**Background**

A small workshop builds underwater camera vehicles to order for single customers: diving clubs, boat owners and biologists who look at moorings, hulls and the sea bed. They need a tethered underwater ROV that one person can launch from a small boat. About two are built a year.

**Goals**

- A live picture from a camera that looks 40 degrees up and down, with lights ahead.
- 0.8 m/s ahead and 0.2 m/s up, down and sideways in still water. It turns on the spot and can hold its bow 20 degrees up or down.
- Work at 40 m depth, for 4 hours on one charge at half speed with the lights on.
- Recharging overnight without opening the vehicle. The chargers in use are for 14.4 V packs and give 6 A.
- It rises by itself if power fails. The propellers stop if the tether is cut or the pilot presses stop; the picture stays on if the tether is whole.

**Constraints**

- At most 1,200 mm long, 350 mm wide and 200 mm high, to fit a boat locker; at most 18 kg in air.
- It takes the workshop's 100 m tether: 5 mm thick, two pairs. It may be hauled out by it full of water: 350 N.
- A bump of 750 N on either side of the bow must do no harm.
- No 12 mm finger may reach a propeller. The outside must shed weed and line.
- Sea water and sun; lakes too, after a change of trim ashore. Electrical enclosures to IP68.
- The maker has a general prototype shop with welding, machining, composites, plastics forming, woodworking, printing and electronics benches, and suppliers for castings, mouldings, sheet metal, coatings, circuit boards and marine fittings.

**Design reasoning**

## What 18 kg and 40 m mean

At 40 m the sea adds 4 bar (0.4 MPa). A vehicle that hovers weighs what it displaces, so 18 kg allows at most 18 / 1.025 = 17.6 litres of closed volume.

A hull about 1,000 x 290 x 152 mm fits the locker and encloses about 35 litres. Flooded, with some 15.5 litres of solid and sealed parts, it holds 20 kg of water. With 16 kg of vehicle that is 36 kg, or 350 N on the tether.

## Three choices

| Question | Chosen | Alternatives, and why they lose |
|---|---|---|
| Hull | Flooded smooth shell with small sealed cases | A dry hull of this size must weigh 36 kg to dive, and its 150 mm sides need √(0.5 x 0.4 x 150² / 20) = 15 mm of plastic. An open frame is light but catches weed and line. |
| Steering | Five fixed thrusters: two astern, two vertical, one across | One central vertical thruster can't hold pitch. Tilting stern thrusters save two motors, but can't lift the vehicle level from behind its centre. |
| Electronics | Housing full of oil at sea pressure | A dry housing saves about 1.1 kg of oil, but has 4 bar across its seals and cools five speed controllers through air. |

The battery stays dry, in its own case.

## Fitting it under 152 mm

The vertical tunnels stand on the centreline, 530 mm apart. Between them the housing (114.3 mm pipe) and the battery case (88.9 mm pipe) lie side by side, 7.4 mm apart. The cross tunnel follows, then the stern pair, 94 mm apart. Each stern thruster draws from a grille in the bilge through its own closed duct, so astern its jet leaves forward and outward.

The price is a cross thruster about 190 mm aft of the centre of mass. The stern pair must hold the heading while it pushes, which leaves an estimated 60% of its thrust.

## One thruster, five times

- **Motor:** a flooded outrunner drives the propeller directly, with no shaft seal. At 400 rpm/V, 3,500 rpm needs 8.8 V; a low pack gives 12 V.
- **Torque:** the propeller needs an estimated 0.22 N m, or 0.22 x 366 rad/s = 81 W of the motor's 130 W. Current is limited at 0.35 N m.
- **Thrust:** an estimated 17 N forward and 10 N reversed, still to be tested.
- **Bearings:** two acetal bushes run in sea water. 17 N on a flange of 74 mm² is 0.23 MPa at 1.5 m/s. They are wearing parts.
- **Gap:** a 71 mm propeller in a 74 mm bore leaves 1.5 mm all round.

Three propellers are right-handed and two left-handed, so the torques of each pair cancel.

## Taking the haul and the bump

The tether's M12 socket stands in a 14 mm shelf of the stern frame, between two 3 mm stainless plates. A level haul at the plug's tip has a 37 mm lever: 350 x 37 / 2,400 mm³ = 5.4 MPa of edge pressure between plate and shelf.

The headlights are the foremost points. Each stands on a pedestal of the 6 mm bow frame, which bears on a knee behind it. The knee belongs to a lip bonded along 307 mm of the bottom shell, so a bump reaches the hull as shear.

## Pieces and processes

Two vehicles a year don't repay moulds, so shapes come from a forming plug, printers, the router and stock sections.

| Pieces | Material | Process | What it asks of the shape |
|---|---|---|---|
| Deck, bottom | ABS, 4 mm | formed, routed, painted | 3 degrees of draft, round edges |
| Cradles, yokes | PVC | routed, drilled | flat outlines, 4 mm inside corners |
| Frames, lips, intakes, propellers, tray, tilt bracket, pack spacers | PETG | printed | solid, so that no air is trapped |
| Ducts, bases, nose cones, tunnels, mouths, guards, well, saddle, junction box | ASA | printed | a flat face to print on |
| Housing and battery tubes | PVC pipe | bored, tapped | seats at both ends |
| Lids, dome ring, bearing tubes | aluminium 6061-T6 | turned, anodised | round grooves and seats |
| Lamp bodies | aluminium 6061-T6 | milled, anodised | pockets open to the front |
| Pod body, bushes | acetal | turned | bores reached from one end |
| Beacon; lamp lenses | acrylic | turned; laser-cut | a stem to hold; flat sheet |
| Camera cradle, marker lenses | resin | resin printed | small detail |
| Ballast; shaft collars; anchor plates | stainless 316 | sawn; turned; laser-cut | stock sizes |
| Foam; battery pads | foam | routed; laser-cut | flat blocks |
| Power, lamp and light boards | FR4 | etched, soldered | flat, with round corners |

Motors, pack, controllers, computer, camera and its clear dome, servo, oil compensator, underwater connectors, O-rings and screws are bought.

## Camera

The camera tilts about the dome's centre. It weighs 10 g; even 10 mm off the axis it needs 1 N mm, and the servo is rated at 100. The recess's roof rises at 45 degrees to clear the view.

## Power, stop and leads

The pack holds 14.4 x 18 = 259 Wh, or 65 W for 4 hours. At half speed the stern pair needs about 2 x 81 / 8 = 20 W at the shafts, some 30 W from the pack; lights and electronics take about 20 W. All five drives at their peak draw 70 A, behind an 80 A fuse.

The pilot's box holds the drives on through the tether's second pair. A cut or a pressed button takes that current away; computer, camera and lights are fed ahead of the switch.

Heavy leads enter the housing by its aft lid, which carries the boards. Each kind of circuit has its own plug key, so the pack can't be reversed. Slots open upward let the leads lift out.

## Floating level

Foam lies under the deck and steel on the keel, so the vehicle rights itself. Drain slots and seven 8 mm crown vents let water and air change places. Spare lift in the sea is an estimated 0.12 kg, but the weight sum is only good to about 0.2 kg. Every vehicle is therefore trimmed afloat by shortening its ballast bars.

## Assembly and service

1. Build thrusters, lids, cases, camera pod and lamps on the bench.
2. Bond frames, cradles, lips and intakes into the bottom; screw in the ballast.
3. Fit pod, lamps, thrusters and cases, then plug in the leads and lower in the cross tunnel.
4. Connect the compensator, fill the housing with oil and bleed it.
5. Lower the deck, with its foam and lights, fit its four M5 screws and plug in the tether.

For service the tether is unplugged, then the deck comes off. Charging uses a socket in a well in the bottom, with the deck on.

## Check against the brief

| Target | Verdict |
|---|---|
| 1,200 x 350 x 200 mm | Met: about 1,005 x 290 x 166 with lamps and beacon |
| 18 kg | Met on paper: an estimated 16 kg; the 14 kg in the program's spec is too low |
| Live picture, lights ahead | To be tested over the full 100 m of tether |
| 0.8 m/s ahead | To be tested: hull drag 0.5 x 1,025 x 0.044 x 0.8² = 14 N at a coefficient of 1, thrust 34 N. The other 20 N pulls only about 10 m of tether broadside, at 0.5 x 1,025 x 0.005 x 0.8² x 1.2 = 2 N a metre; how much it must pull is still to be asked of the buyer |
| 0.2 m/s other ways | To be tested: sinking needs 0.5 x 1,025 x 0.29 x 0.2² x 1.3 = 8 N of 20; sideways is the weakest, with 0.5 x 1,025 x 0.15 x 0.2² x 1.3 = 4 N of 0.6 x 10 = 6 |
| Turn on the spot | To be tested: opposed stern thrust, while the cross thruster cancels the reversed jet's sideways push |
| Bow 20 degrees up or down | To be tested: with an estimated 20 mm between the centres of buoyancy and mass, 16 x 9.81 x 0.02 x sin 20° = 1.1 N m needed, 10 x 0.53 = 5.3 available |
| Camera 40 degrees | Met: 45 each way; the last degree or two of view may touch the recess |
| 40 m, IP68 | To be tested; case O-rings are squeezed 20% |
| 4 hours | To be tested: about 50 W of 65 |
| Overnight charge | Met: 18 / 6 = 3 hours, plus the taper |
| Rises without power | To be tested at trim, then at 40 m: the spare lift must also carry the hanging tether's weight in water, which is still to be measured; if it is too much, the tether needs floats |
| Lakes | To be tested: two ballast bars come out, or it sinks |
| Stop | To be tested before each delivery: without the holding current the drives are off |
| 350 N haul | To be tested by a pull |
| 750 N bump | To be tested: a 0.3 m/s bump may reach 920 N, an estimated 14 MPa across the bow frame's layers, which bear 17 |
| 12 mm finger | Met: widest guard opening 10.6 mm, intake slats 6 mm apart |
| Weed and line | To be tested; the lamps, the beacon and the tether plug still stand out |
| 5 mm tether, two pairs | Met: it is potted into a four-pole plug |
| Sea water and sun | To be tested: the exposed PETG of the frames and intakes stands sun less well than the ASA and the paint, so these pieces must be painted too, which isn't in the model yet |

design.py (build123d, millimetres) builds the pieces and their assembly, and ends with product, the parts list, where each made piece names the folder of its shop programs. Its other words: bodies: what moves as one, the first standing still; joins: how the copies of a body hold; joints: a tree, each at 0 in the pose drawn; cables: drawn only; order: each copy with the way it comes from, and how far; show: about six seconds of the product at work; yearly: how many are made in a year; spec: the ratings, loads, sizes and flows of such a product; drives: what moves each axis; tools: tool points with their payload; balances: it walks, flies, swims or balances. Part 1 of 3:

FILE: design.py
import functools
import math

from build123d import *


# Hull. The bow faces -y and port is +x.
WALL = 4
SEAM, SEAM_GAP = 72, 0.4  # height and width of the joint between deck and bottom
HULL_ROWS = [  # y, half width, keel, crown, fullness of the section
    (-500, 137, 10, 139, 4.8), (-420, 142, 2, 148, 3.7), (-325, 144, 0, 152, 2.9), (-220, 145, 0, 152, 2.8),
    (200, 145, 0, 152, 2.8), (310, 139, 0, 152, 2.8), (410, 124, 7, 142, 2.9), (500, 104, 17, 128, 3.2)]
BOW, STERN, CROWN = HULL_ROWS[0][0], HULL_ROWS[-1][0], HULL_ROWS[3][3]
BOW_ROUND, STERN_ROUND = (24, 20, 16), (32, 30, 20)  # depth, in plan, from the side
DRAFT, RAKE, LEAN_RUN = 3, 22, 170  # degrees of the sides and of the chin, and the length over which the ends lean
DECK, BOTTOM = 1, -1
BOND, BEDDING, FREE = 0.15, 0.25, 0.5  # glue line, room under a flat foot on the curved floor, and room under the deck
SLIP = 0.4  # play on a diameter between printed or routed pieces
LINING, LIP_TAIL, LIP_Z = 4.5, (-222, -160), (45, 80)  # thickness of what is bonded inside the skin; tapered aft end and edges of the lips behind the seam
KNEE_X, KNEE_TOP, KNEE_L, KNEE_RUN = 109, 112, 70, 140  # each lip ends in a knee behind its headlight, and starts to rise to it this far from the bow frame

TUNNEL_Y = (-274, 256)
CROSS_Y = 142
STERN_X, STERN_FRAME_Y, STERN_PLATE, STERN_CHEEK = 47, 456, 6, (40, 30)
BOW_FRAME_Y, BOW_PLATE, BOW_HEEL = -467, 6, 0.6  # the plate's edge is square by the heel, so that it ends in no feather
RECESS, RECESS_Z, RECESS_WALL = (118, 110, 18), 82, 3  # width, height, corner; the level of its middle
ROOF_Z, ROOF_FLARE = 117, 45  # the recess's roof rises from the bow frame, clear of the camera's field of 50 degrees at full tilt
BEACON_Y, TETHER_Y, TETHER_HOLE = -126, 476, 22
ANCHOR_Z, ANCHOR, ANCHOR_SHELF, ANCHOR_SHANK, ANCHOR_NUT = 118, (36, 24, 36), 14, (12, 28), (18, 6)  # the block that holds the tether's M12 socket
ANCHOR_PLATE, ANCHOR_PLATE_T, TETHER_WAY = (26, 24, 3), 3.04, (8, 73)  # a plate of 11 gauge on each side of the shelf; width and height of the way for the socket's lead
MARKER_SPOTS = [(-490, 43), (-490, 137), (480, 44), (480, 136)]  # station, angle round the section
DECK_SCREW_Y, DECK_SCREW_ANGLE = (-150, 256), 21
DECK_INSERT, INSERT_SUNK, INSERT_HOLE = (6, 8), 4.4, 16  # for M5; its top and its hole's floor lie so far under the skin
VENT_Y, VENT_D = (-450, -380, -215, -60, 95, 325, 400), 8  # along the crown of every bay, too wide for a film of water to hold the air back
DRAINS, DRAIN_L, SLOT_W = [(side * x, y) for y in (-200, -65, 65) for side in (1, -1) for x in (40, 55, 70)], 70, 10  # a row in each bay
WELL_AT, WELL_D, WELL_WALL, WELL_DEEP, WELL_FLANGE = (78, -345), 70, 3, 40, 82  # recess in the bottom for the switch and the charge socket
WELL_PORTS, WELL_VENTS = [(0, 15), (0, -15)], [(-24, 0), (24, 0)]
KEEL_HOLE, COUNTERSINK, HEAD_SUNK = 4.5, 9.2, 0.1  # for M4 keel screws
LAMP_NOTCH = (37, 81, 3.048)  # width, height, corner

# Thruster. Its z runs with the flow, from the duct's inlet. All
BORE, DUCT_D, DUCT_L = 74, 82, 60
EAR_R, EAR_D, EAR_T = 46, 9, 4
HUB_D, HUB_FROM, HUB_TO = 38, 4, 14
ARM_W, FOOT_W, FOOT_FROM, FOOT_TO, ARM_SCREW_Z = 4, 7, 30, 38.5, 9
LEAD_ANGLE, LEAD_Z, LEAD_W, LEAD_FROM, LEAD_TO, LEAD_SLOT = 25, 9.5, 7, 9.3, 13.5, 6  # the lead leaves between an arm and an ear
NOSE_TIP, NOSE_ROOM, NOSE_SCREW_R = -20, 19, 14.5
NOSE_VENT = 4  # through the tip and across the shoulder, so that the collar's room floods in any attitude and its bush runs wet
TUBE_FLANGE, TUBE_D, TUBE_BORE, TUBE_FROM, TUBE_TO = 18, 14, 8, 2, 36
BUSH_D, BUSH_BORE, BUSH_FLANGE, BUSH_L, BUSH_LIP = 8.08, 5.2, 11, 6, 1  # the press closes the bore to 5.1
SHAFT_D, SHAFT_FROM = 4.97, -6.5
COLLAR_D, COLLAR_L, COLLAR_BORE, COLLAR_FROM = 11, 6, 5, -5.2
STATOR_D, STATOR_BORE, STATOR_FROM, STATOR_TO = 28, 12, 16, 35
BELL_D, BELL_FROM, BELL_ROOF, BELL_TO, PROP_SCREW_R = 35, 15, 37.1, 42, 9
PROP_D, PROP_PITCH, PROP_SEAT, PROP_TAIL, BLADE_Z = 71, 62, 45.2, 57, 28
BLADE_ROWS = [(12, 22, 3.6), (20, 29, 3.4), (28, 33, 2.8), (33, 27, 2.3), (36, 14, 1.8)]  # radius, chord, thickness
PILOT, PASS = 2.3, 3.2  # holes for 2.9 tapping screws

# Surge intakes. Each leads from a grille in the bilge to its thruster, so that going astern the jet leaves level and forward. All
SURGE_SLEEVE, HOOD_D, INTAKE_GAP = 21, 85, 0.3  # a surge duct reaches past the nose cone, and its hood lies on the intake
INTAKE_WALL, INTAKE_SPIGOT, INTAKE_BEND, INTAKE_TURN = 3, 6, 50, 50
INTAKE_ROWS = [  # degrees round the bend, run after it, width, floor, roof, corner
    (0, 0, BORE, SEAM - BORE / 2, SEAM + BORE / 2, 36), (INTAKE_TURN / 2, 0, 74, 33, 105, 35), (INTAKE_TURN, 0, 76, 28, 97, 32),
    (INTAKE_TURN, 26, 80, 19, 78, 18), (INTAKE_TURN, 52, 80, 16, 68, 10)]
INTAKE_Y, INTAKE_NOTCH, INTAKE_FLANGE, INTAKE_SOLE = 282, (148, 120, 3.048), 8, 7.5  # the notch's length, twice its depth, and its corner; the flange's width and its lowest level
SLAT_Z, SLAT, SLAT_SUNK, INTAKE_RIM = range(23, 60, 9), (9, 3), 0.3, 7  # the slats' middles, and their round-edged section
GRILLE_BARS, GRILLE_BAR_T = range(-24, 25, 16), 2.4  # across the waterway; they stand along the flow
SILL_Z = 14.8  # a rebate blunts the mouth's lower and aft edges; its level on the skin, and its side view
REBATE = [(228, 10), (339, 10), (339, 27), (329, 40), (326, 47), (324, 58), (322, 62), (312, 66), (312, 19.6), (228, 19.6)]
INTAKE_FOOT, INTAKE_FOOT_H = [(110, 238), (67, 279), (62, 300), (66, 316), (84, 337), (110, 346)], 24  # fills the wedge between waterway and flange
INTAKE_GUSSET, INTAKE_GUSSET_H = [(80, 330), (100, 312), (135, 312), (135, 362), (94, 352)], 74  # and the one aft of it
INTAKE_HORN, INTAKE_HORN_X = [(-9, 69), (46, 69), (9, 110), (-9, 110)], 118  # takes the aft deck screw; side view from that screw's station

# Tunnel mouths and guards
MOUTH_D, FLARE_D, MOUTH_SUNK, SOCKET, SOCKET_PLAY = 86, 96, 1, 5, 1
KEEL_MOUTH_H = 44
SIDE_GUARD, STERN_GUARD, NOZZLE_L = 120, 28, 40  # from the centreline and from the stern frame's face
GUARD_D, GUARD_T, GUARD_RINGS, GUARD_RIB, GUARD_SPOKES = 80, 8, range(6, 31, 6), 1.4, 6

# Oil housing (4 inch schedule 80 pipe) and battery case (3 inch)
CASE_END, CASE_Z, SEAT_L = 30, 68, 13  # both pipes end aft at this station
HOUSING = dict(x=-47, length=210, d=114.3, raw=94.9, bore=97.2, seat=98, lid=114, hollow=78, screws=53, ring=93)
BATTERY = dict(x=62, length=240, d=88.9, raw=71.6, bore=73.7, seat=75, lid=88.5, hollow=56, screws=41, ring=70)
LID_T, PLUG_L, PLUG_PLAY, WEB, RING_CORD, GROOVE_DEEP, GROOVE_W, GROOVE_Z = 6, 11, 0.2, 9, 3, 2.4, 4.15, -5.5
PORT_D, PORT_R = 10.2, 27  # holes for M10 bulkhead fittings
PORTS = [(0, 0)] + [(PORT_R * math.cos(math.radians(a)), PORT_R * math.sin(math.radians(a))) for a in range(30, 360, 60)]
BATTERY_PORTS = [(0, PORT_R / 2), (0, -PORT_R / 2)]
SERVICE_HOLES = [(PORT_R / math.sqrt(3) * math.cos(math.radians(a)), PORT_R / math.sqrt(3) * math.sin(math.radians(a))) for a in (60, 300, 180)]
FITTING_SHANK, FITTING_HEX, BARB_L, SENSOR_L = 15, 16, 22, 12
COUPLING_D, COUPLING_Z, CONTACTS_D, CONNECTOR_D, CONNECTOR_L = 14, (8, 16), 9, 17, 34  # a socket's M14 x 1 thread and its keyed insert; the plug on it
KEY, KEY_ANGLES = (1.2, 1), dict(zip("ABCDEFGHJ", range(150, 391, 30)))  # width and height of the coding rib beside the insert's flat, and where each key has it
TRAY_SCREWS, TRAY_TOP, TRAY_T, TRAY_W, TRAY_ENDS, TRAY_FOOT, BOSS_H = [(-39.5, -17), (39.5, -17)], -22, 3, 82, (-72, 66), 4, 4
BOARD_T, BOARD, BOARD_AT = 1.6, (70, 140), -2
STACK_HOLES = [(x, y) for x in (-11.5, 11.5) for y in (-29, 29)]  # Raspberry Pi Zero, 58 x 23
STACK_BOARD, STACK_Y, POST_L, SPACER_L = (30, 65), -32.5, 20, 8
BOARD_SCREWS = [(-30, 66), (30, 66)]
POST_HOLES = [(x, y + STACK_Y) for x, y in STACK_HOLES]
ESC, ESC_PITCH, ESC_AT = (6, 32, 20), 12.7, (2.6, 46)
ESC_SPOTS = [(ESC_AT[0] + ESC_PITCH * k, ESC_AT[1]) for k in range(-2, 3)]
ESC_PINS, ESC_PIN_D, BATTERY_WIRES, BATTERY_WIRE_D = (-10, -2), 1.8, {"plus": (23, -8), "minus": (-23, -8)}, 4.4
DRIVER, DRIVER_Y = (12.6, 22.1, 8.5), -39
EDGE_SOCKETS, CONTROL_SOCKET = {"stop": -25, "headlights": 0, "deck lights": 25}, (29.5, -28)  # along the fore edge, at the pipe's mouth
PACK_D, PACK_L, PACK_PLATE, PAD_T, PAD_SQUEEZED, PAD_HOLE = 72, 156, 6, 8, 6, 50
POWER_ROOM, PACK_SPACER_WALL = 58, 3  # from the pipe's aft end to the pack
SERVICE_ROOM = BATTERY["length"] - PACK_L - POWER_ROOM
FUSE_COVER, SERVICE_SOCKET, SERVICE_SOCKET_X = (36, 12, 8), (10, 8, 6), 15  # on the pack's fore plate
COIL_R, COIL_OFFSET, COIL_TURN, COIL_TOP, PACK_SOCKET = 19, 10, range(126, 421, 42), -30, (10, 16)  # each main core makes a turn of slack before its socket

# Cradles, foam and ballast. It is ballasted for the sea, with a little spare lift, so that it comes up without power. It is trimmed afloat by shortening the bars;
# for fresh water the two bars under the cases come out. All
CRADLE_Y, CRADLE_T, HORN_X, HORN_TOP, SPLIT, CORNER = (DECK_SCREW_Y[0], 20), 12, 122, 110, 1, 4
YOKE_HALF, YOKE_TOP, YOKE_BAND, YOKE_SCREW_X = 118, 102, 12, 112.5
CABLE_WAY = (14, 22, 12, 44)  # slot between the pipes, open upward: x, floor, width, top
SLAB_T, SLAB_Y, SLAB_FROM, SLAB_TONGUE, SLAB_ROOM, CHANNEL = 50, (-117, -65, -13, 54), 75, 94, 2, (34, 128)
BOX_SLAB_Y, BOX_CHANNEL = -183, (76, 133)  # the slab round the junction box
CAP_Y, CAP_W, CAP_FROM = (106, 158), 216, 117
FLOAT_W, FLOAT_CORNER, FLOAT_T, FLOAT_Z = 174, 20, 40, 98
FORE_FLOAT, AFT_FLOAT = (-131, 53), (-71, 58)  # ends, from the tunnel's axis
BLOCK, BLOCK_Z = (30, 123, 10), 81
BLOCK_Y = (TUNNEL_Y[1] + AFT_FLOAT[1] - BLOCK[1] / 2, TUNNEL_Y[0] + sum(FORE_FLOAT) / 2)  # on each side of both collars: flush with the aft one's end, and midway along the fore one
BALLAST, BALLAST_Y, BALLAST_PITCH = (38.1, 64, 12.7), (-191, -110, -44, 60, 160), 36
BOW_BALLAST, BOW_BALLAST_Y, BOW_BALLAST_HOLE, BOW_BEDDING = (63.5, 64, 22.225), -364, 16, 0.6  # of flat bar 2 1/2 x 7/8 inch; it stands on its corners, bedded in sealant
BLADDER_AT, BLADDER_D, BLADDER_L, SPOUT_L = (-86, -355, 44), 44, 120, 12
HOSE_D, HOSE_BORE, HOSE_ON, BARB_BORE, CLAMP_W = 6, 4, 11, 2.6, 5
SPLICE_Y, SPLICE_SIZE, SPLICE_Z = -430, (30, 14, 9), 5
SADDLE, TIE, TIE_DROP = (26, 16, 38), (4.8, 1.2), 1.2
BOX_Y, BOX, BOX_WALL, BOX_LEDGE, BOX_HOLE_Z = -190, (44, 30, 12), 2, 3, 142
LIGHT_BOARD, LIGHT_FEED, LIGHT_LEADS = (39, 25, 2), (-17, 0), [(12, -9), (-12, -9), (12, 9), (-12, 9), (0, 9)]

# Camera pod. Its z looks forward from the dome's centre. Inside
DOME_R, DOME_WALL, DOME_FLANGE, DOME_FLANGE_T = 38, 3, 86, 4
POD_D, POD_FLANGE, POD_FLANGE_T, POD_DEEP, POD_PORT = 78, 101, 6, 40, (0, -17)
RING_T, RING_SCREW_R, RING_ANGLES, MOUNT_ANGLES = 8, 46.75, range(0, 360, 60), (30, 150, 210, 330)
DOME_SEAL, DOME_CORD, DOME_GROOVE = 75, 2.5, (3.175, 2)
BRACKET_SCREWS, BRACKET_BASE, BRACKET_X, BRACKET_ARM = [(-8, 19), (8, 19)], 3, 14, 5.5
CAMERA_W, CAMERA_BACK, CAMERA_FRONT, CAMERA_SCREWS = 19, -10, 6, [(-6, -6), (6, 6)]
CHEEK_X, CHEEK_R, CRADLE_BACK = 13.7, 7, 2.4
SERVO, SERVO_Z, SERVO_SCREWS, HORN = (17, 8, 23.5), -5.75, (8.5, -20), (2, 5, 9)
TILT, PIVOT_L, PIVOT_TIP = 45, 10, -10
LOOP_FROM, LOOP_X, LOOP_Y, LOOP_Z = -22, -10, 12, -25  # the camera's lead makes a loop behind the cradle, which gives it slack over the whole tilt

# Lights
LAMP, LAMP_X, LAMP_Y, LAMP_Z, LAMP_TILT = (36, 78, 18), 103, -495, 69.7, 15
LAMP_CORNER, LENS, LENS_T = 5, (32, 74, 3.5), 3
LAMP_ROOM, LAMP_FLOOR, LAMP_BOARD, LAMP_LEAD = (28, 70, 3.5), -7.5, (26, 67, 3), 6.5
LAMP_SCREWS, LAMP_BOARD_SCREWS = [(0, -20), (0, 24)], [(0, -14), (0, 14)]
PEDESTAL, PEDESTAL_SEAT = (-29, 36), 4  # its lower and upper edge along the lamp's back, and what is left of it under the screws' heads
BEACON_D, BEACON_H, BEACON_EDGE = 50, 14, 2
BEACON_STEM, BEACON_STEM_L, BEACON_RELIEF, BEACON_BORE = 16, 13, (13.8, 2.5), (6, 18)  # M16 x 1.5
MARKER_D, MARKER_H, MARKER_STEM, MARKER_STEM_L = 11, 5, 8, 7

UP = (Align.CENTER, Align.CENTER, Align.MIN)
DOWN = (Align.CENTER, Align.CENTER, Align.MAX)
OUTWARD = (Align.MIN, Align.CENTER, Align.MIN)


def hull_row(y):
    """Half width, keel, crown and fullness at y, on curves that pass through the rows and never overshoot them."""
    rates = [[(v - u) / (b[0] - a[0]) for u, v in zip(a[1:], b[1:])] for a, b in zip(HULL_ROWS, HULL_ROWS[1:])]
    slopes = [rates[0], *([2 * p * q / (p + q) if p * q > 0 else 0 for p, q in zip(a, b)] for a, b in zip(rates, rates[1:])), rates[-1]]
    k = max(0, sum(y > row[0] for row in HULL_ROWS[:-1]) - 1)
    step = HULL_ROWS[k + 1][0] - HULL_ROWS[k][0]
    t = (y - HULL_ROWS[k][0]) / step
    return [(1 + 2 * t) * (1 - t) ** 2 * a + t * (1 - t) ** 2 * step * p + t * t * (3 - 2 * t) * b + t * t * (t - 1) * step * q
            for a, b, p, q in zip(HULL_ROWS[k][1:], HULL_ROWS[k + 1][1:], slopes[k], slopes[k + 1])]


def skin(y, angle, side):
    """A point of the outer skin at station y: angle 0 is the port seam, 90 the crown or the keel."""
    half, keel, crown, full = hull_row(y)
    high = crown - SEAM if side == DECK else SEAM - keel
    for left, (deep, in_plan, from_side) in ((y - BOW, BOW_ROUND), (STERN - y, STERN_ROUND)):
        fall = 1 - math.sqrt(1 - max(0, 1 - left / deep) ** 2)
        half, high = half - in_plan * fall, high - from_side * fall
    c, s = math.cos(math.radians(angle)), math.sin(math.radians(angle))
    reach = (abs(c) ** full + max(s, 0) ** full) ** (-1 / full)
    rise, draft = high * reach * s, math.tan(math.radians(DRAFT))
    bow_lean = math.tan(math.radians(DRAFT if side == DECK else RAKE)) * max(0, 1 - (y - BOW) / LEAN_RUN) ** 2
    stern_lean = draft * max(0, 1 - (STERN - y) / LEAN_RUN) ** 2
    return Vector((half - rise * draft) * reach * c, y + rise * (bow_lean - stern_lean), SEAM + side * rise)


def outward(y, angle, side):
    along = skin(y + 0.01, angle, side) - skin(y - 0.01, angle, side)
    around = skin(y, angle + 0.01, side) - skin(y, angle - 0.01, side)
    return along.cross(around).normalized() * side


def under_skin(y, angle, side, depth):
    return skin(y, angle, side) - outward(y, angle, side) * depth


def on_skin(y, angle, side, depth=0):
    """A place on the skin, with z pointing out of it."""
    return Plane(under_skin(y, angle, side, depth), z_dir=outward(y, angle, side)).location


def stations():
    """The sections of each loft: one loft round each end, and one from each row to the next."""
    turns = [1 - math.cos(math.radians(a)) for a in (8, 20, 32, 44, 56, 68, 79, 90)]
    bow, stern = [BOW + BOW_ROUND[0] * t for t in turns], [STERN - STERN_ROUND[0] * t for t in reversed(turns)]
    breaks = [bow[-1], *[row[0] for row in HULL_ROWS[1:-1]], stern[0]]
    return [bow, *[[a + (b - a) * k / 5 for k in range(6)] for a, b in zip(breaks, breaks[1:])], stern]


def hull_section(y, side, depth):
    """Across the deck or the bottom, depth under the skin, with a skirt past the seam."""
    skirt = 10 + depth
    angles = [-skirt + (180 + 2 * skirt) * k / 26 for k in range(27)]
    if min(y - BOW, STERN - y) < 0.5:
        end = Face(Wire.make_polygon([skin(y, a, side) for a in (0, 90, 180)])).normal_at()
        end, normals = end * math.copysign(1, end.Y * y), [outward(y, a, side) for a in angles]
        points = [skin(y, a, side) - (end + normal) * depth / (1 + end.dot(normal)) for a, normal in zip(angles, normals)]
    else:
        points = [under_skin(y, a, side, depth) for a in angles]
    return Wire([Edge.make_spline(points, parameters=list(range(len(points)))), Edge.make_line(points[-1], points[0])])


@functools.cache
def half_hull(side, depth=0):
    """Deck or bottom as a solid, depth under the skin."""
    lofts = [[hull_section(y, side, depth) for y in ys] for ys in stations()]
    plates = [face for sections in lofts for face in Solid.make_loft(sections).faces() if len(face.edges()) == 4]
    return Solid(Shell([Face(lofts[0][0]), *plates, Face(lofts[-1][-1])])).fix()


@functools.cache
def beyond(side, depth):
    """All that lies outside that half of the hull."""
    return Solid.make_box(500, 1200, 200, Plane((-250, -600, SEAM if side == DECK else SEAM - 200))).cut(half_hull(side, depth))


def trim(place, bottom=WALL + BOND, deck=WALL + FREE):
    """Cuts the piece being built, which will stand at place, back to so far under the skin."""
    for side, depth in ((BOTTOM, bottom), (DECK, deck)):
        if depth is not None:
            add(beyond(side, depth).moved(place.inverse()), mode=Mode.SUBTRACT)


def hollow_out(depth):
    """Leaves of the piece being built, which stands where it is drawn, what lies within depth of the skin; over the seam it steps in by the deck's play."""
    for side, step in ((BOTTOM, 0), (DECK, FREE - BOND)):
        add(half_hull(side, depth + step).split(Plane.XY.offset(SEAM), Keep.TOP if side == DECK else Keep.BOTTOM), mode=Mode.SUBTRACT)


def to_starboard(port_piece):
    with BuildPart() as twin:
        add(mirror(port_piece, Plane.YZ, mode=Mode.PRIVATE))
    return twin.part


def frame_outline(depth, y=0):
    """The hull's section at y in arcs, so far under the skin, with the hull's z as its y."""
    with BuildSketch() as section:
        with BuildLine():
            for side in (DECK, BOTTOM):
                points = [under_skin(y, 7.5 * k, side, depth) for k in range(25)]
                flat, half = [(p.X, p.Z) for p in points], hull_row(y)[0] - depth
                flat[0], flat[-1] = (half, SEAM), (-half, SEAM)
                for k in range(0, 24, 2):
                    ThreePointArc(*flat[k:k + 3])
        make_face()
    return section.sketch


def half_section(*points):
    """An outline of (radius, z) corners, to revolve about z."""
    with BuildSketch(Plane.XZ) as section:
        with BuildLine():
            Polyline(*points, close=True)
        make_face()
    return section.sketch


def round_block(size, z, height, mode=Mode.ADD, plane=Plane.XY):
    """A rectangle with round corners, from z upward."""
    with BuildSketch(plane.offset(z)) as outline:
        RectangleRounded(*size)
    extrude(outline.sketch, height, mode=mode)


def disc(d, z0, z1, spots=((0, 0),), mode=Mode.ADD):
    with Locations(*[(x, y, min(z0, z1)) for x, y in spots]):
        Cylinder(d / 2, abs(z1 - z0), align=UP, mode=mode)


def bores(d, z0, z1, spots=((0, 0),)):
    disc(d, z0, z1, spots, Mode.SUBTRACT)


def sunk(places, d, depth, proud=0):
    """Holes that go down from each place."""
    with Locations(*[place * Pos(0, 0, proud) for place in places]):
        Cylinder(d / 2, depth + proud, align=DOWN, mode=Mode.SUBTRACT)


def polar(radius, angles):
    return [(radius * math.cos(math.radians(a)), radius * math.sin(math.radians(a))) for a in angles]


def round_off(sketch, radius):
    """Gives a routed outline's inside corners the cutter's radius."""
    face = sketch.sketch_local.face()
    ring = lambda v: [Vector(v) + Vector(x, y) for x, y in polar(0.2, range(5, 360, 15))]
    fillet([v for v in face.vertices() if sum(face.is_inside(p) for p in ring(v)) > 13], radius)


def facing_bow(x, y, z):
    """A place whose z looks forward and whose y is up."""
    return Location((x, y, z), (90, 0, 0))


FLIP = Rot(0, 180, 0)
EAR_ANGLES, SURGE_EAR_ANGLES = range(45, 360, 90), (-45, 45)
EARS, SURGE_EARS = polar(EAR_R, EAR_ANGLES), polar(EAR_R, SURGE_EAR_ANGLES)
EARS_UP = Rot(0, 0, 90)
NOSE_SCREWS = polar(NOSE_SCREW_R, (LEAD_ANGLE + 90, LEAD_ANGLE - 90))
PROP_SCREWS = polar(PROP_SCREW_R, (0, 180))
ARM_SCREWS = [Rot(0, 0, a) * Pos(DUCT_D / 2, 0, ARM_SCREW_Z) * Rot(0, 90, 0) for a in range(0, 360, 90)]
SET_SCREW = Pos(COLLAR_D / 2, 0, COLLAR_L / 2) * Rot(0, 90, 0)
LIP = Rot(0, 0, 90)
BOW_FRAME = facing_bow(0, BOW_FRAME_Y, SEAM)
STERN_FRAME = facing_bow(0, STERN_FRAME_Y, SEAM) * FLIP
PORT_TUNNEL = Location((0, CROSS_Y, SEAM), (0, 90, 0))
STARBOARD_TUNNEL = PORT_TUNNEL * FLIP
POD = BOW_FRAME * Pos(0, 0, -RING_T)
LAMPS = [facing_bow(side * LAMP_X, LAMP_Y, LAMP_Z) * Rot(LAMP_TILT, 0, 0) for side in (1, -1)]
MARKERS = [on_skin(y, angle, DECK) for y, angle in MARKER_SPOTS]
DECK_SCREWS = [on_skin(y, angle, DECK) for y in DECK_SCREW_Y for angle in (DECK_SCREW_ANGLE, 180 - DECK_SCREW_ANGLE)]
DECK_INSERTS = [place * Pos(0, 0, -INSERT_SUNK) for place in DECK_SCREWS]
ANCHOR_AT = Pos(0, TETHER_Y, ANCHOR_Z)
ANCHOR_PLATES = [ANCHOR_AT * Pos(0, 0, -ANCHOR_PLATE_T - k * (ANCHOR_SHELF + ANCHOR_PLATE_T)) for k in (0, 1)]
VENTS = [on_skin(y, 90, DECK) for y in VENT_Y]
WELL = Pos(*WELL_AT)
BOW_SEAT, *BALLAST_SEATS, SPLICE_SEAT = [Plane(skin(y, 90, BOTTOM), x_dir=(1, 0, 0), z_dir=-outward(y, 90, BOTTOM)).location for y in (BOW_BALLAST_Y, *BALLAST_Y, SPLICE_Y)]
KEEL_SCREWS = [seat * Pos(0, end * BALLAST_PITCH / 2, 0) * FLIP for seat in (BOW_SEAT, *BALLAST_SEATS) for end in (-1, 1)]
NOTCHES = [  # where the opening is, looking out of the hull; its width, height and corner; how far it reaches
    *[(facing_bow(side * LAMP_X, BOW_FRAME_Y, SEAM), LAMP_NOTCH, 50) for side in (1, -1)],
    (facing_bow(0, BOW_FRAME_Y, RECESS_Z), (RECESS[0] + SLIP, RECESS[1] + SLIP, RECESS[2] + SLIP / 2), 50)]
INTAKE_SIDE = Plane((0, INTAKE_Y, SEAM), x_dir=(0, 1, 0), z_dir=(1, 0, 0))
PORTHOLES = [PORT_TUNNEL * Pos(0, 0, 160), STARBOARD_TUNNEL * Pos(0, 0, 160), *[STERN_FRAME * Pos(side * STERN_X, 0, 60) for side in (1, -1)]]


def half_shell(side):
    """The formed skin, with the openings that deck and bottom share."""
    with BuildPart() as shell:
        add(half_hull(side))
        split(bisect_by=Plane.XY.offset(SEAM + side * SEAM_GAP / 2), keep=Keep.TOP if side == DECK else Keep.BOTTOM)
        add(half_hull(side, WALL), mode=Mode.SUBTRACT)
        bores(MOUTH_D + SLIP, -1, CROWN + 1, [(0, y) for y in TUNNEL_Y])
        sunk(PORTHOLES, MOUTH_D + SLIP, 55)
        for place, size, reach in NOTCHES:
            round_block(size, 0, reach, Mode.SUBTRACT, Plane(place))
    return shell.part


def make_deck():
    with BuildPart() as deck:
        add(half_shell(DECK))
        bores(BEACON_STEM + SLIP, SEAM, CROWN + 1, [(0, BEACON_Y)])
        bores(TETHER_HOLE, ANCHOR_Z - WALL, CROWN, [(0, TETHER_Y)])
        sunk(VENTS, VENT_D, WALL + 3, 1)
        sunk(MARKERS, MARKER_STEM + 0.2, WALL + 3, 1)
        sunk(DECK_SCREWS, 5.5, WALL + 3, 1)
    return deck.part


def make_bottom():
    with BuildPart() as countersunk:
        rim = COUNTERSINK / 2 - HEAD_SUNK
        revolve(half_section((0, 1), (rim, 1), (rim, -HEAD_SUNK), (KEEL_HOLE / 2, (KEEL_HOLE - COUNTERSINK) / 2), (KEEL_HOLE / 2, -WALL - 2), (0, -WALL - 2)))
    with BuildPart() as bottom:
        add(half_shell(BOTTOM))
        with BuildSketch(Plane.XY.offset(-1)):
            with Locations(*DRAINS):
                SlotOverall(DRAIN_L, SLOT_W, rotation=90)
        extrude(amount=30, mode=Mode.SUBTRACT)
        bores(WELL_D + SLIP, -1, WELL_DEEP, [WELL_AT])
        round_block(INTAKE_NOTCH, -160, 320, Mode.SUBTRACT, INTAKE_SIDE)
        with Locations(*KEEL_SCREWS):
            add(countersunk.part, mode=Mode.SUBTRACT)
    return bottom.part


def case_circles(grow, mode):
    for case in (HOUSING, BATTERY):
        with Locations((case["x"], CASE_Z)):
            Circle(case["d"] / 2 + grow, mode=mode)


YOKE_SCREWS = [Location((side * YOKE_SCREW_X, 0, 0), (-90, 0, 0)) for side in (1, -1)]
HORN_SCREWS = [facing_bow(0, CRADLE_Y[0], 0).inverse() * place for place in DECK_SCREWS[:2]]


def cradle_outline():
    with BuildSketch() as outline:
        add(frame_outline(WALL + BOND))
        for half, z in ((HORN_X, CASE_Z - SPLIT / 2), (200, HORN_TOP)):
            with Locations((0, z)):
                Rectangle(2 * half, 100, align=(Align.CENTER, Align.MIN), mode=Mode.SUBTRACT)
        case_circles(0, Mode.SUBTRACT)
        x, floor, width, top = CABLE_WAY
        with Locations((x, floor)):
            RectangleRounded(width, CASE_Z, CORNER, align=(Align.CENTER, Align.MIN), mode=Mode.SUBTRACT)
        with Locations((x, top)):
            Rectangle(3 * width, CASE_Z, align=(Align.CENTER, Align.MIN), mode=Mode.SUBTRACT)
        round_off(outline, CORNER)
    return outline.sketch


def make_aft_cradle():
    with BuildPart() as cradle:
        extrude(cradle_outline(), CRADLE_T / 2, both=True)
        sunk([Pos(0, CASE_Z) * place for place in YOKE_SCREWS], 4, 20)
    return cradle.part


def make_fore_cradle():
    with BuildPart() as cradle:
        add(make_aft_cradle())
        sunk(HORN_SCREWS, DECK_INSERT[0], INSERT_HOLE)
    return cradle.part


def yoke_outline():
    with BuildSketch() as outline:
        case_circles(YOKE_BAND, Mode.ADD)
        with Locations((HOUSING["x"], CASE_Z)):
            Rectangle(BATTERY["x"] - HOUSING["x"], BATTERY["d"] / 2 + YOKE_BAND, align=(Align.MIN, Align.MIN))
        with Locations((0, CASE_Z + SPLIT / 2)):
            Rectangle(2 * YOKE_HALF, YOKE_TOP - CASE_Z - SPLIT / 2, align=(Align.CENTER, Align.MIN))
            Rectangle(2 * YOKE_HALF, 100, align=(Align.CENTER, Align.MIN), mode=Mode.INTERSECT)
        case_circles(0, Mode.SUBTRACT)
        round_off(outline, CORNER)
    return outline.sketch


def make_yoke():
    with BuildPart() as yoke:
        extrude(yoke_outline(), CRADLE_T / 2, both=True)
        sunk([Pos(0, YOKE_TOP) * place for place in YOKE_SCREWS], 4.5, 40, 2)
    return yoke.part


def seam_lip():
    """The port one, where it stands. Bonded inside the bottom's rim; the deck slides over it. Its knee backs the bow frame to the top of the headlight, and leads a bump into the long bond in shear."""
    (low, high), start, side = LIP_Z, BOW_FRAME_Y + BOND, hull_row(0)[0]
    with BuildSketch(Plane.YZ.offset(KNEE_X)) as outline:
        Polygon((start, low), (LIP_TAIL[1], low), (LIP_TAIL[1], low + LINING), (LIP_TAIL[0], high), (start + KNEE_RUN, high), (start + KNEE_L, KNEE_TOP), (start, KNEE_TOP), align=None)
    with BuildPart() as lip:
        extrude(outline.sketch, side - KNEE_X, dir=(1, 0, 0))
        hollow_out(WALL + LINING)
        with BuildSketch(Plane.XY.offset(low)):
            Polygon((KNEE_X, start), (side, start), (side, start + KNEE_L), (KNEE_X, start + LINING), align=None)
        extrude(amount=KNEE_TOP - low, dir=(0, 0, 1))
        trim(Location())
    return lip.part


def lengthwise(piece):
    """With its length along x, as it lies on the printer's bed."""
    with BuildPart() as laid:
        with Locations(LIP.inverse()):
            add(piece)
    return laid.part


def make_port_lip():
    return lengthwise(seam_lip())


def make_starboard_lip():
    return lengthwise(to_starboard(seam_lip()))


INTAKE_END = STERN_FRAME_Y - DUCT_L - SURGE_SLEEVE - INTAKE_GAP


def along_intake(turn, run, z):
    """A place on the port intake's centreline, looking toward its mouth."""
    return Pos(STERN_X + INTAKE_BEND, INTAKE_END - INTAKE_SPIGOT) * Rot(0, 0, turn) * facing_bow(-INTAKE_BEND, -run, z)


def intake_body(wall):
    """The waterway, grown by wall: a round spigot, a bend that flattens, and a level run out through the skin."""
    sections = []
    for turn, run, width, floor, roof, corner in INTAKE_ROWS:
        with BuildSketch(Plane(along_intake(turn, run, (floor + roof) / 2))) as section:
            RectangleRounded(width + 2 * wall, roof - floor + 2 * wall, corner + wall)
        sections.append(section.sketch)
    with BuildPart() as body:
        loft(sections)
        extrude(sections[0], -INTAKE_SPIGOT)
        extrude(sections[-1], 100)
    return body.part


def bilge_line(z, length):
    """Where the skin passes through z, along the port intake."""
    for y in [INTAKE_Y + length * k / 4 for k in range(-2, 3)]:
        half, keel, _, full = hull_row(y)
        yield (half - (SEAM - z) * math.tan(math.radians(DRAFT))) * (1 - ((SEAM - z) / (SEAM - keel)) ** full) ** (1 / full), y


def bilge_strip(z, length, inner, outer):
    """A level strip between two distances inboard of that line."""
    with BuildSketch(Plane.XY.offset(z)) as strip:
        with BuildLine():
            edges = [Spline(*[(x - inset, y) for x, y in bilge_line(z, length)]) for inset in (inner, outer)]
            for end in (0, 1):
                Line(*[edge @ end for edge in edges])
        make_face()
    return strip.sketch


def bar_outline(plane, length):
    """The band of the plane that lies under the bilge's skin."""
    with BuildSketch(plane) as blank:
        Rectangle(length, SEAM - 1, align=Align.MIN)
    return (blank.sketch & half_hull(BOTTOM)) - half_hull(BOTTOM, WALL + LINING)


@functools.cache
def make_port_intake():
    """Its rim fills the bottom's notch, and its flange is bonded round it and stands behind the seam as a lip."""
    length, twice_deep, corner = INTAKE_NOTCH
    with BuildPart() as rim:
        round_block((length - SLIP, twice_deep - SLIP, corner - SLIP / 2), 40, 110, plane=INTAKE_SIDE)
        split(bisect_by=Plane.XY.offset(SEAM - SEAM_GAP / 2), keep=Keep.BOTTOM)
        add(half_hull(BOTTOM, INTAKE_RIM), mode=Mode.SUBTRACT)
        trim(Location(), 0, None)
    with BuildPart() as grille:
        for across in GRILLE_BARS:
            middle = Plane(along_intake(INTAKE_TURN, 0, 0) * Pos(across, 0) * Rot(0, -90, 0))
            extrude(bar_outline(middle, length).moved(Pos(middle.z_dir * -GRILLE_BAR_T / 2)), GRILLE_BAR_T, dir=middle.z_dir)
        for z in SLAT_Z:
            for x, y in bilge_line(z - SLAT[1] / 2, length):
                with BuildSketch(Plane(facing_bow(x - SLAT_SUNK - SLAT[0] / 2, y, z))):
                    SlotOverall(*SLAT)
            loft()
    with BuildPart() as waterway:
        extrude(bilge_strip(SILL_Z, length, 0.3, -50).moved(Pos(0, 0, -SILL_Z)), SEAM, dir=(0, 0, 1))
        with BuildSketch(Plane.YZ):
            Polygon(*REBATE, align=None)
        extrude(amount=200, dir=(1, 0, 0), mode=Mode.INTERSECT)
        add(intake_body(0))
        add(grille.part, mode=Mode.SUBTRACT)
    with BuildPart() as intake:
        with Locations((60, INTAKE_Y, 0)):
            Box(100, length + 2 * INTAKE_FLANGE, LIP_Z[1], align=OUTWARD)
        hollow_out(WALL + LINING)
        add(intake_body(INTAKE_WALL))
        for outline, height in ((INTAKE_FOOT, INTAKE_FOOT_H), (INTAKE_GUSSET, INTAKE_GUSSET_H)):
            with BuildSketch():
                Polygon(*outline, align=None)
            extrude(amount=height, dir=(0, 0, 1))
        with BuildSketch(Plane.YZ.offset(INTAKE_HORN_X)):
            Polygon(*[(DECK_SCREW_Y[1] + y, z) for y, z in INTAKE_HORN], align=None)
        extrude(amount=30)
        split(bisect_by=Plane.XY.offset(INTAKE_SOLE))
        trim(Location(), WALL + BOND / 2, WALL + BOND)
        add(rim.part)
        add(waterway.part, mode=Mode.SUBTRACT)
        sunk([DECK_SCREWS[2]], DECK_INSERT[0], INSERT_HOLE)
    return intake.part


def make_starboard_intake():
    return to_starboard(make_port_intake())


def make_service_well():
    """Open downward; the switch and the charge socket hang from its roof, inside the hull's outline."""
    top, wall, flange = WELL_DEEP + WEB, WELL_D / 2, WELL_FLANGE / 2
    with BuildPart() as well:
        revolve(half_section((0, 0), (flange, 0), (flange, 26), (wall, 26 + flange - wall), (wall, top), (0, top)))
        trim(WELL, deck=None)
        disc(WELL_D, 0, 26)
        trim(WELL, 0, None)
        bores(WELL_D - 2 * WELL_WALL, 0, WELL_DEEP)
        bores(10 + SLIP, WELL_DEEP, top, WELL_PORTS)
        bores(5, WELL_DEEP, top, WELL_VENTS)
    return well.part


def make_bow_frame():
    """The front bulkhead, with the camera's recess. A pedestal for each headlight reaches from the recess to the hull's side, and lies against the lip's knee there."""
    backs = [BOW_FRAME.inverse() * lamp * Pos(0, 0, -LAMP[2]) for lamp in LAMPS]
    (low, high), middle = PEDESTAL, Plane(Pos(0, RECESS_Z - SEAM))
    with BuildPart() as room:
        round_block([size - RECESS_WALL * k for size, k in zip(RECESS, (2, 2, 1))], BOW_PLATE, 40, plane=middle)
        split(bisect_by=Plane(Pos(0, ROOF_Z - SEAM, BOW_PLATE) * Rot(90 - ROOF_FLARE, 0, 0)))
    with BuildPart() as frame:
        Box(300, 160, BOW_PLATE, align=UP)
        with Locations(*[back * Pos(0, low) for back in backs]):
            Box(2 * (LAMP_X - RECESS[0] / 2) + RECESS_WALL, high - low, 30, align=(Align.CENTER, Align.MIN, Align.MAX))
        split(bisect_by=Plane.XY.offset(BOW_HEEL))
        trim(BOW_FRAME)
        extrude(frame.faces().filter_by(Plane.XY).sort_by(Axis.Z)[0], BOW_HEEL)
        round_block(RECESS, BOW_PLATE, 40, plane=middle)
        add(room.part, mode=Mode.SUBTRACT)
        trim(BOW_FRAME, 0, 0)
        with Locations(*backs):  # the lamps lean into the plate; the window under each lets the water in and out
            Box(LAMP_NOTCH[0], LAMP[1] + 1, BOW_PLATE, align=UP, mode=Mode.SUBTRACT)
            with Locations((0, low)):
                Box(LAMP_NOTCH[0], low + (LAMP[1] + 1) / 2, 2 * BOW_PLATE, align=(Align.CENTER, Align.MAX, Align.CENTER), mode=Mode.SUBTRACT)
        bores(2 * DOME_R + 1, 0, BOW_PLATE)
        bores(3.4, 0, BOW_PLATE, polar(RING_SCREW_R, MOUNT_ANGLES))
        with BuildSketch():  # ways for the markers' leads and for air, open upward so that the leads lift out with the deck
            with Locations(*[(side * 104, 62) for side in (1, -1)]):
                SlotOverall(40, 12, rotation=90)
        extrude(amount=BOW_PLATE, mode=Mode.SUBTRACT)
        sunk(backs, LAMP_LEAD + 1.5, 40)
        sunk([back * Pos(x, y) for back in backs for x, y in LAMP_SCREWS], 4.5, 40)
        sunk([back * Pos(x, y, -PEDESTAL_SEAT) for back in backs for x, y in LAMP_SCREWS], 8.5, 30)
    return frame.part


def guard_seat(z, spots=((0, 0),)):
    bores(GUARD_D + SLIP / 2, z, z + 30, spots)


def screw_bosses(z, spots=EARS):
    """Where a duct's four ears are screwed on."""
    disc(EAR_D, z, z + 12, spots)
    with Locations((0, 0, z)):
        with PolarLocations(DUCT_D / 2 - 2, 4, 45):
            Box(EAR_R - DUCT_D / 2 + 2, EAR_D, 12, align=OUTWARD)
    bores(PILOT, z, z + 11, spots)


def make_stern_frame():
    """The stern bulkhead, with both outlet nozzles and the tether's anchor. The socket stands in a closed hole, and its nut draws a steel plate against each side of the shelf."""
    axes = [(side * STERN_X, 0) for side in (1, -1)]
    ears = [(x + u, v) for x, _ in axes for u, v in EARS if v > 0]
    top, hole, aft = ANCHOR_Z - ANCHOR_PLATE_T - SEAM, (ANCHOR_SHANK[0] + SLIP) / 2, TETHER_Y - STERN_FRAME_Y
    hanging = (Align.CENTER, Align.MAX, Align.MIN)
    with BuildPart() as frame:
        Box(260, 150, STERN_PLATE, align=UP)
        with Locations((0, top, 0)):
            Box(*ANCHOR, align=hanging)
        with Locations(*[(2 * x, LIP_Z[1] - SEAM, 0) for x, _ in axes]):  # cheeks between the nozzles and the hull's sides widen the bond that takes the tether's pull
            Box(2 * STERN_X, *STERN_CHEEK, align=hanging)
        with Locations((0, TETHER_WAY[1] - TETHER_WAY[0] - SEAM, 0)):  # a web ties the nozzles together, and is bonded to the transom
            Box(ANCHOR[0], ANCHOR[1], NOZZLE_L, align=hanging)
        trim(STERN_FRAME)
        disc(MOUTH_D, 0, NOZZLE_L, axes)
        trim(STERN_FRAME, 0, 0)
        disc(EAR_D + 1, 0, 12, ears)
        with Locations((0, top - ANCHOR_SHELF, 0)):  # the lower plate and the nut slide in from the fore side
            Box(ANCHOR_PLATE[0] + SLIP, ANCHOR_PLATE_T + SLIP, aft + (ANCHOR_PLATE[1] + SLIP) / 2, align=hanging, mode=Mode.SUBTRACT)
            Box(ANCHOR_NUT[0] + SLIP, ANCHOR[1] - ANCHOR_SHELF, NOZZLE_L, align=hanging, mode=Mode.SUBTRACT)
        with BuildSketch(Plane.XZ.offset(-top)):  # pointed aft, so that it prints without support
            with Locations((0, aft)):
                Circle(hole)
                Rectangle(hole, hole, rotation=45, align=Align.MIN)
        extrude(amount=ANCHOR_SHELF, mode=Mode.SUBTRACT)
        with BuildSketch():  # way for the socket's lead
            with Locations((0, TETHER_WAY[1] - SEAM)):
                SlotOverall(2 * TETHER_WAY[0], TETHER_WAY[0], rotation=90)
        extrude(amount=STERN_PLATE, mode=Mode.SUBTRACT)
        with Locations((0, ANCHOR_Z - SEAM, 0)):  # way for air
            Box(FITTING_HEX + 4, 30, STERN_PLATE, align=(Align.CENTER, Align.MIN, Align.MIN), mode=Mode.SUBTRACT)
        bores(BORE, 0, NOZZLE_L, axes)
        guard_seat(STERN_GUARD, axes)
        bores(PILOT, 0, 11, ears)
        bores(16, 0, STERN_PLATE, [(side * 64, 50) for side in (1, -1)])  # ways for the markers' leads, open upward
        bores(14, 0, STERN_PLATE, [(0, -46)])  # limber hole
    return frame.part


def make_anchor_plate():
    with BuildPart() as plate:
        round_block(ANCHOR_PLATE, 0, ANCHOR_PLATE_T)
        bores(ANCHOR_SHANK[0] + SLIP, 0, ANCHOR_PLATE_T)
    return plate.part


def mouth(start, flare, end, wall_d):
    """A tunnel's end along z: its wall, and the flare that lies inside the shell."""
    rise = (FLARE_D - wall_d) / 2
    return half_section((BORE / 2, start), (wall_d / 2, start), (wall_d / 2, flare), (FLARE_D / 2, flare + rise), (FLARE_D / 2, end), (BORE / 2, end))


def duct_socket(z):
    """Slips over a duct's inlet, which ends at z + SOCKET."""
    r = (DUCT_D + SOCKET_PLAY) / 2
    revolve(half_section((0, z), (r + 0.6, z), (r, z + 0.6), (r, z + SOCKET), (BORE / 2, z + SOCKET + r - BORE / 2), (0, z + SOCKET + r - BORE / 2)), mode=Mode.SUBTRACT)


def bell_mouth(z):
    """The guard's seat and the bevelled lip of a mouth that ends at z."""
    guard_seat(z - GUARD_T - 1)
    with Locations((0, 0, z - 1)):
        Cone((GUARD_D + SLIP / 2) / 2, (GUARD_D + SLIP / 2) / 2 + 1, 1, align=UP, mode=Mode.SUBTRACT)


def make_keel_mouth():
    """Its z points down, from the keel."""
    with BuildPart() as ring:
        revolve(mouth(-KEEL_MOUTH_H, -16, 0, DUCT_D))
        trim(FLIP, deck=None)
        disc(MOUTH_D, -8, -MOUTH_SUNK)
        screw_bosses(-KEEL_MOUTH_H)
        bores(BORE, -KEEL_MOUTH_H, 0)
        bell_mouth(-MOUTH_SUNK)
    return ring.part


def make_deck_mouth():
    """Its z points up, from the crown."""
    start = KEEL_MOUTH_H + DUCT_L - SOCKET - CROWN
    with BuildPart() as ring:
        revolve(mouth(start, FLOAT_Z + FLOAT_T - CROWN, 0, MOUTH_D))
        trim(Pos(0, 0, CROWN), None, WALL + BOND)
        disc(MOUTH_D, -8, -MOUTH_SUNK)
        bores(BORE, start, 0)
        duct_socket(start)
        bell_mouth(-MOUTH_SUNK)
    return ring.part


def side_tunnel(place, start):
    with BuildPart() as tunnel:
        revolve(mouth(start, 106, 150, MOUTH_D))
        trim(place)
        disc(MOUTH_D, 106, 150)
        trim(place, 0, 0)
        bores(BORE, start, 150)
        guard_seat(SIDE_GUARD)
    return tunnel.part


def make_port_tunnel():
    with BuildPart() as tunnel:
        add(side_tunnel(PORT_TUNNEL, DUCT_L / 2))
        screw_bosses(DUCT_L / 2)
    return tunnel.part


def make_starboard_tunnel():
    with BuildPart() as tunnel:
        add(side_tunnel(STARBOARD_TUNNEL, DUCT_L / 2 - SOCKET))
        duct_socket(DUCT_L / 2 - SOCKET)
    return tunnel.part


def make_guard():
    with BuildPart() as guard:
        with BuildSketch():
            Circle(GUARD_D / 2)
            Circle(BORE / 2, mode=Mode.SUBTRACT)
            for radius in reversed(GUARD_RINGS):
                Circle(radius + GUARD_RIB / 2)
                Circle(radius - GUARD_RIB / 2, mode=Mode.SUBTRACT)
            with PolarLocations(GUARD_RINGS[0], GUARD_SPOKES, 90):
                Rectangle(BORE / 2 + 1 - GUARD_RINGS[0], 2, align=(Align.MIN, Align.CENTER))
        extrude(amount=GUARD_T)
    return guard.part


LEAD = Rot(0, 0, LEAD_ANGLE)


def duct_features(start, ear_angles):
    """Ears, keyways for the base's feet, and a slot that the lead slides into from the inlet."""
    ears = polar(EAR_R, ear_angles)
    disc(EAR_D, DUCT_L - EAR_T, DUCT_L, ears)
    with Locations(*[Rot(0, 0, a) * Pos(DUCT_D / 2 - 2, 0, DUCT_L - EAR_T) for a in ear_angles]):
        Box(EAR_R - DUCT_D / 2 + 2, EAR_D, EAR_T, align=OUTWARD)
    bores(PASS, DUCT_L - EAR_T, DUCT_L, ears)
    with Locations((0, 0, start)):
        with PolarLocations(0, 4):
            Box(FOOT_TO + 0.1, FOOT_W + SLIP, HUB_TO - start, align=OUTWARD, mode=Mode.SUBTRACT)
    sunk(ARM_SCREWS, PASS, 4)
    with BuildSketch(Plane(LEAD * Plane.YZ.location)) as slot:
        with Locations((0, LEAD_Z - DUCT_L / 2)):
            SlotCenterToCenter(DUCT_L, LEAD_SLOT, rotation=90)
    extrude(slot.sketch, HOOD_D, mode=Mode.SUBTRACT)


def make_thruster_duct():
    with BuildPart() as duct:
        revolve(half_section((BORE / 2 + 1, 0), (DUCT_D / 2 - 0.6, 0), (DUCT_D / 2, 0.6), (DUCT_D / 2, DUCT_L), (BORE / 2, DUCT_L), (BORE / 2, 2)))
        duct_features(0, EAR_ANGLES)
    return duct.part


def make_surge_duct():
    """Drops in between the intake and the stern frame. Its hood and both ears lie on its upper side, which is +x."""
    start, seat = -SURGE_SLEEVE, BORE / 2 + INTAKE_WALL + 0.5
    with BuildPart() as duct:
        revolve(half_section((seat, start), (seat, start - SOCKET + 0.6), (seat + 0.6, start - SOCKET), (HOOD_D / 2, start - SOCKET), (HOOD_D / 2, start + 2), (seat, start + 5)))
        split(bisect_by=Plane.YZ.offset(10))
        disc(DUCT_D, start, DUCT_L)
        bores(BORE, start, DUCT_L)
        duct_features(start, SURGE_EAR_ANGLES)
    return duct.part

def make_thruster_base():
    with BuildPart() as base:
        disc(HUB_D, HUB_FROM, HUB_TO)
        for plane in (Plane.YZ, Plane.XZ):
            with BuildSketch(plane):
                Polygon((-ARM_W / 2, HUB_FROM), (ARM_W / 2, HUB_FROM), (ARM_W / 2, ARM_SCREW_Z), (0.6, HUB_TO), (-0.6, HUB_TO), (-ARM_W / 2, ARM_SCREW_Z), align=None)
            extrude(amount=FOOT_FROM, both=True)
        with BuildSketch(Plane.XY.offset(HUB_FROM)):
            with PolarLocations(0, 4):
                Polygon((FOOT_FROM - 4, -0.6), (FOOT_FROM, -FOOT_W / 2), (FOOT_TO, -FOOT_W / 2), (FOOT_TO, FOOT_W / 2), (FOOT_FROM, FOOT_W / 2), (FOOT_FROM - 4, 0.6), align=None)
        extrude(amount=HUB_TO - HUB_FROM)
        bores(TUBE_D + 0.2, HUB_FROM, HUB_TO)
        bores(PILOT, HUB_FROM, HUB_TO, NOSE_SCREWS)
        sunk(ARM_SCREWS, PILOT, 10.5)
        with Locations(LEAD * Pos(LEAD_FROM - 0.3, 0, HUB_FROM + 1.6)):
            Box(HUB_D / 2, LEAD_W + SLIP, HUB_TO, align=OUTWARD, mode=Mode.SUBTRACT)
    return base.part


def make_nose_cone():
    with BuildPart() as nose:
        with BuildSketch(Plane.XZ):
            Ellipse(HUB_D / 2, -NOSE_TIP)
            Rectangle(HUB_D, -NOSE_TIP, align=(Align.MIN, Align.MAX), mode=Mode.INTERSECT)
            Rectangle(HUB_D / 2, HUB_FROM, align=(Align.MIN, Align.MIN))
        revolve()
        revolve(half_section((0, HUB_FROM), (NOSE_ROOM / 2, HUB_FROM), (NOSE_ROOM / 2, -3), (2, -11), (0, -11)), mode=Mode.SUBTRACT)
        bores(PASS, 0, HUB_FROM, NOSE_SCREWS)
        with BuildSketch():
            with PolarLocations(NOSE_SCREW_R + 5, 2, LEAD_ANGLE + 90):
                SlotCenterToCenter(10, 6.2)
        extrude(amount=NOSE_TIP, mode=Mode.SUBTRACT)
        bores(NOSE_VENT, NOSE_TIP, 0)
        Cylinder(NOSE_VENT / 2, DUCT_D, rotation=(90, LEAD_ANGLE + 90, 0), mode=Mode.SUBTRACT)
    return nose.part


def make_bearing_tube():
    seat = STATOR_BORE / 2 - 0.025
    with BuildPart() as tube:
        revolve(half_section((TUBE_BORE / 2, TUBE_FROM), (TUBE_FLANGE / 2, TUBE_FROM), (TUBE_FLANGE / 2, HUB_FROM), (TUBE_D / 2, HUB_FROM), (TUBE_D / 2, STATOR_FROM),
                             (seat, STATOR_FROM), (seat, TUBE_TO - 0.4), (seat - 0.4, TUBE_TO), (TUBE_BORE / 2, TUBE_TO)))
    return tube.part


def make_bush():
    """Water-lubricated; its flange stands on z = 0, and is shut in by the collar or the bell."""
    with BuildPart() as bush:
        revolve(half_section((BUSH_BORE / 2, BUSH_LIP), (BUSH_FLANGE / 2, BUSH_LIP), (BUSH_FLANGE / 2, 0), (BUSH_D / 2, 0), (BUSH_D / 2, 0.4 - BUSH_L),
                             (BUSH_D / 2 - 0.4, -BUSH_L), (BUSH_BORE / 2, -BUSH_L)))
    return bush.part


def make_shaft_collar():
    with BuildPart() as collar:
        disc(COLLAR_D, 0, COLLAR_L)
        chamfer(collar.edges().filter_by(GeomType.CIRCLE).sort_by(Axis.Z)[-1], 0.4)
        bores(COLLAR_BORE, 0, COLLAR_L)
        sunk([SET_SCREW], 3, COLLAR_D / 2)
    return collar.part


def make_stator():
    """Nine potted teeth, and the block that the lead leaves from."""
    with BuildPart() as stator:
        disc(STATOR_D, STATOR_FROM, STATOR_TO)
        with Locations((0, 0, STATOR_FROM + 2)):
            with PolarLocations(STATOR_D / 2 - 2, 9):
                Box(3, 1.6, STATOR_TO - STATOR_FROM, align=OUTWARD, mode=Mode.SUBTRACT)
        with Locations(LEAD * Pos(LEAD_FROM, 0, HUB_FROM + 2)):
            Box(LEAD_TO - LEAD_FROM, LEAD_W, STATOR_FROM - HUB_FROM - 2, align=OUTWARD)
        bores(STATOR_BORE, STATOR_FROM, STATOR_TO)
    return stator.part


def make_rotor():
    """Iron bell, twelve magnets and the shaft."""
    with BuildPart() as rotor:
        disc(BELL_D, BELL_FROM, BELL_TO)
        bores(STATOR_D + 1, BELL_FROM, BELL_ROOF)
        with Locations((0, 0, BELL_FROM)):
            with PolarLocations(STATOR_D / 2, 12):
                Box(2, 1.6, BELL_ROOF - BELL_FROM, align=OUTWARD, mode=Mode.SUBTRACT)
        disc(SHAFT_D, SHAFT_FROM, BELL_ROOF)
        bores(3, BELL_ROOF, BELL_TO, PROP_SCREWS)
    return rotor.part


def make_right_propeller():
    with BuildPart() as blade:
        for radius, chord, thickness in BLADE_ROWS:
            with BuildSketch(Plane.YZ.offset(radius)):
                with Locations((0, BLADE_Z)):
                    SlotOverall(chord, thickness, rotation=math.degrees(math.atan2(PROP_PITCH, 2 * math.pi * radius)))
        loft()
        Cylinder(PROP_D / 2, DUCT_L, align=UP, mode=Mode.INTERSECT)
    with BuildPart() as propeller:
        with BuildSketch(Plane.XZ):
            with Locations((0, BELL_TO)):
                Ellipse(HUB_D / 2 + 0.2, PROP_TAIL - BELL_TO)
                Rectangle(HUB_D, DUCT_L, align=(Align.MIN, Align.MIN), mode=Mode.INTERSECT)
                Rectangle(HUB_D / 2 + 0.2, BELL_TO - STATOR_FROM, align=(Align.MIN, Align.MAX))
        revolve()
        with PolarLocations(0, 3):
            add(blade.part)
        bores(BELL_D + 0.3, 0, BELL_TO)
        bores(3.4, BELL_TO, PROP_SEAT, PROP_SCREWS)
        bores(6.2, PROP_SEAT, PROP_TAIL, PROP_SCREWS)
    return propeller.part


def make_left_propeller():
    with BuildPart() as propeller:
        add(mirror(make_right_propeller(), Plane.XZ, mode=Mode.PRIVATE))
    return propeller.part


def case_tube(case):
    """Pipe, bored through, with a seat for a lid's O-ring and six tapped holes at each end."""
    end, bore, seat = case["length"] / 2, case["bore"] / 2, case["seat"] / 2
    inside = [(seat + 0.6, end), (seat, end - 1.6), (seat, end - SEAT_L), (bore, end - SEAT_L)]
    with BuildPart() as tube:
        revolve(half_section(*inside, *[(r, -z) for r, z in reversed(inside)], (case["d"] / 2, -end), (case["d"] / 2, end)))
        for way in (1, -1):
            bores(3, way * end, way * (end - 12), polar(case["screws"], RING_ANGLES))
    return tube.part


def make_housing_tube():
    return case_tube(HOUSING)


def make_battery_tube():
    return case_tube(BATTERY)


def case_lid(case, ports):
    """Its flange lies on the pipe's end, at z = 0."""
    rim, plug, root, hollow = case["lid"] / 2, (case["seat"] - PLUG_PLAY) / 2, case["seat"] / 2 - GROOVE_DEEP, case["hollow"] / 2
    with BuildPart() as lid:
        revolve(half_section((0, LID_T), (rim - 0.5, LID_T), (rim, LID_T - 0.5), (rim, 0), (plug, 0), (plug, GROOVE_Z + GROOVE_W / 2), (root, GROOVE_Z + GROOVE_W / 2),
                             (root, GROOVE_Z - GROOVE_W / 2), (plug, GROOVE_Z - GROOVE_W / 2), (plug, 1 - PLUG_L), (plug - 0.5, -PLUG_L),
                             (hollow, -PLUG_L), (hollow, LID_T - WEB), (0, LID_T - WEB)))
        bores(3.4, 0, LID_T, polar(case["screws"], RING_ANGLES))
        bores(PORT_D, -PLUG_L, LID_T, ports)
    return lid.part


def make_housing_lid():
    with BuildPart() as lid:
        add(case_lid(HOUSING, PORTS))
        bores(3, -PLUG_L, 8 - PLUG_L, TRAY_SCREWS)
    return lid.part


def make_battery_lid():
    return case_lid(BATTERY, BATTERY_PORTS)


def make_service_lid():
    return case_lid(BATTERY, SERVICE_HOLES)


BOARD_PLACE = Pos(0, TRAY_TOP + BOSS_H, BOARD_AT) * Rot(-90, 0, 0)


def make_board_tray():
    """In the housing's frame. Its two feet are screwed to the aft lid."""
    foot_z = PLUG_L - HOUSING["length"] / 2
    bosses = [BOARD_PLACE * Pos(x, y) for x, y in BOARD_SCREWS + POST_HOLES]
    with BuildPart() as tray:
        with Locations((0, TRAY_TOP, foot_z)):
            Box(TRAY_W, TRAY_T, TRAY_ENDS[1] - foot_z, align=(Align.CENTER, Align.MAX, Align.MIN))
            Box(TRAY_W - 18, TRAY_T, TRAY_ENDS[0] - foot_z, align=(Align.CENTER, Align.MAX, Align.MIN), mode=Mode.SUBTRACT)
        with BuildSketch(Plane.XY.offset(foot_z)):
            Polygon((TRAY_W / 2 - 9, TRAY_TOP), (TRAY_W / 2, TRAY_TOP), (44, -18.5), (44, -12), (TRAY_W / 2 - 9, -12), align=None)
            mirror(about=Plane.YZ)
        extrude(amount=TRAY_FOOT)
        bores(3.4, foot_z, foot_z + TRAY_FOOT, TRAY_SCREWS)
        with Locations(*bosses):
            Cylinder(4, BOSS_H, align=DOWN)
        sunk(bosses, 3.5, BOSS_H + 2)
    return tray.part


def make_power_board():
    with BuildPart() as board:
        round_block((*BOARD, 3), 0, BOARD_T)
        bores(2.7, 0, BOARD_T, BOARD_SCREWS + POST_HOLES)
        bores(ESC_PIN_D, 0, BOARD_T, [(x, y + pin) for x, y in ESC_SPOTS for pin in ESC_PINS])
        bores(BATTERY_WIRE_D, 0, BOARD_T, BATTERY_WIRES.values())
    return board.part


def make_speed_controller():
    with BuildPart() as module:
        Box(*ESC, align=UP)
        fillet(module.edges().filter_by(Axis.Y).group_by(Axis.Z)[-1], 2)
    return module.part


def make_headlight_driver():
    with BuildPart() as module:
        round_block((*DRIVER[:2], 1), 0, DRIVER[2])
    return module.part
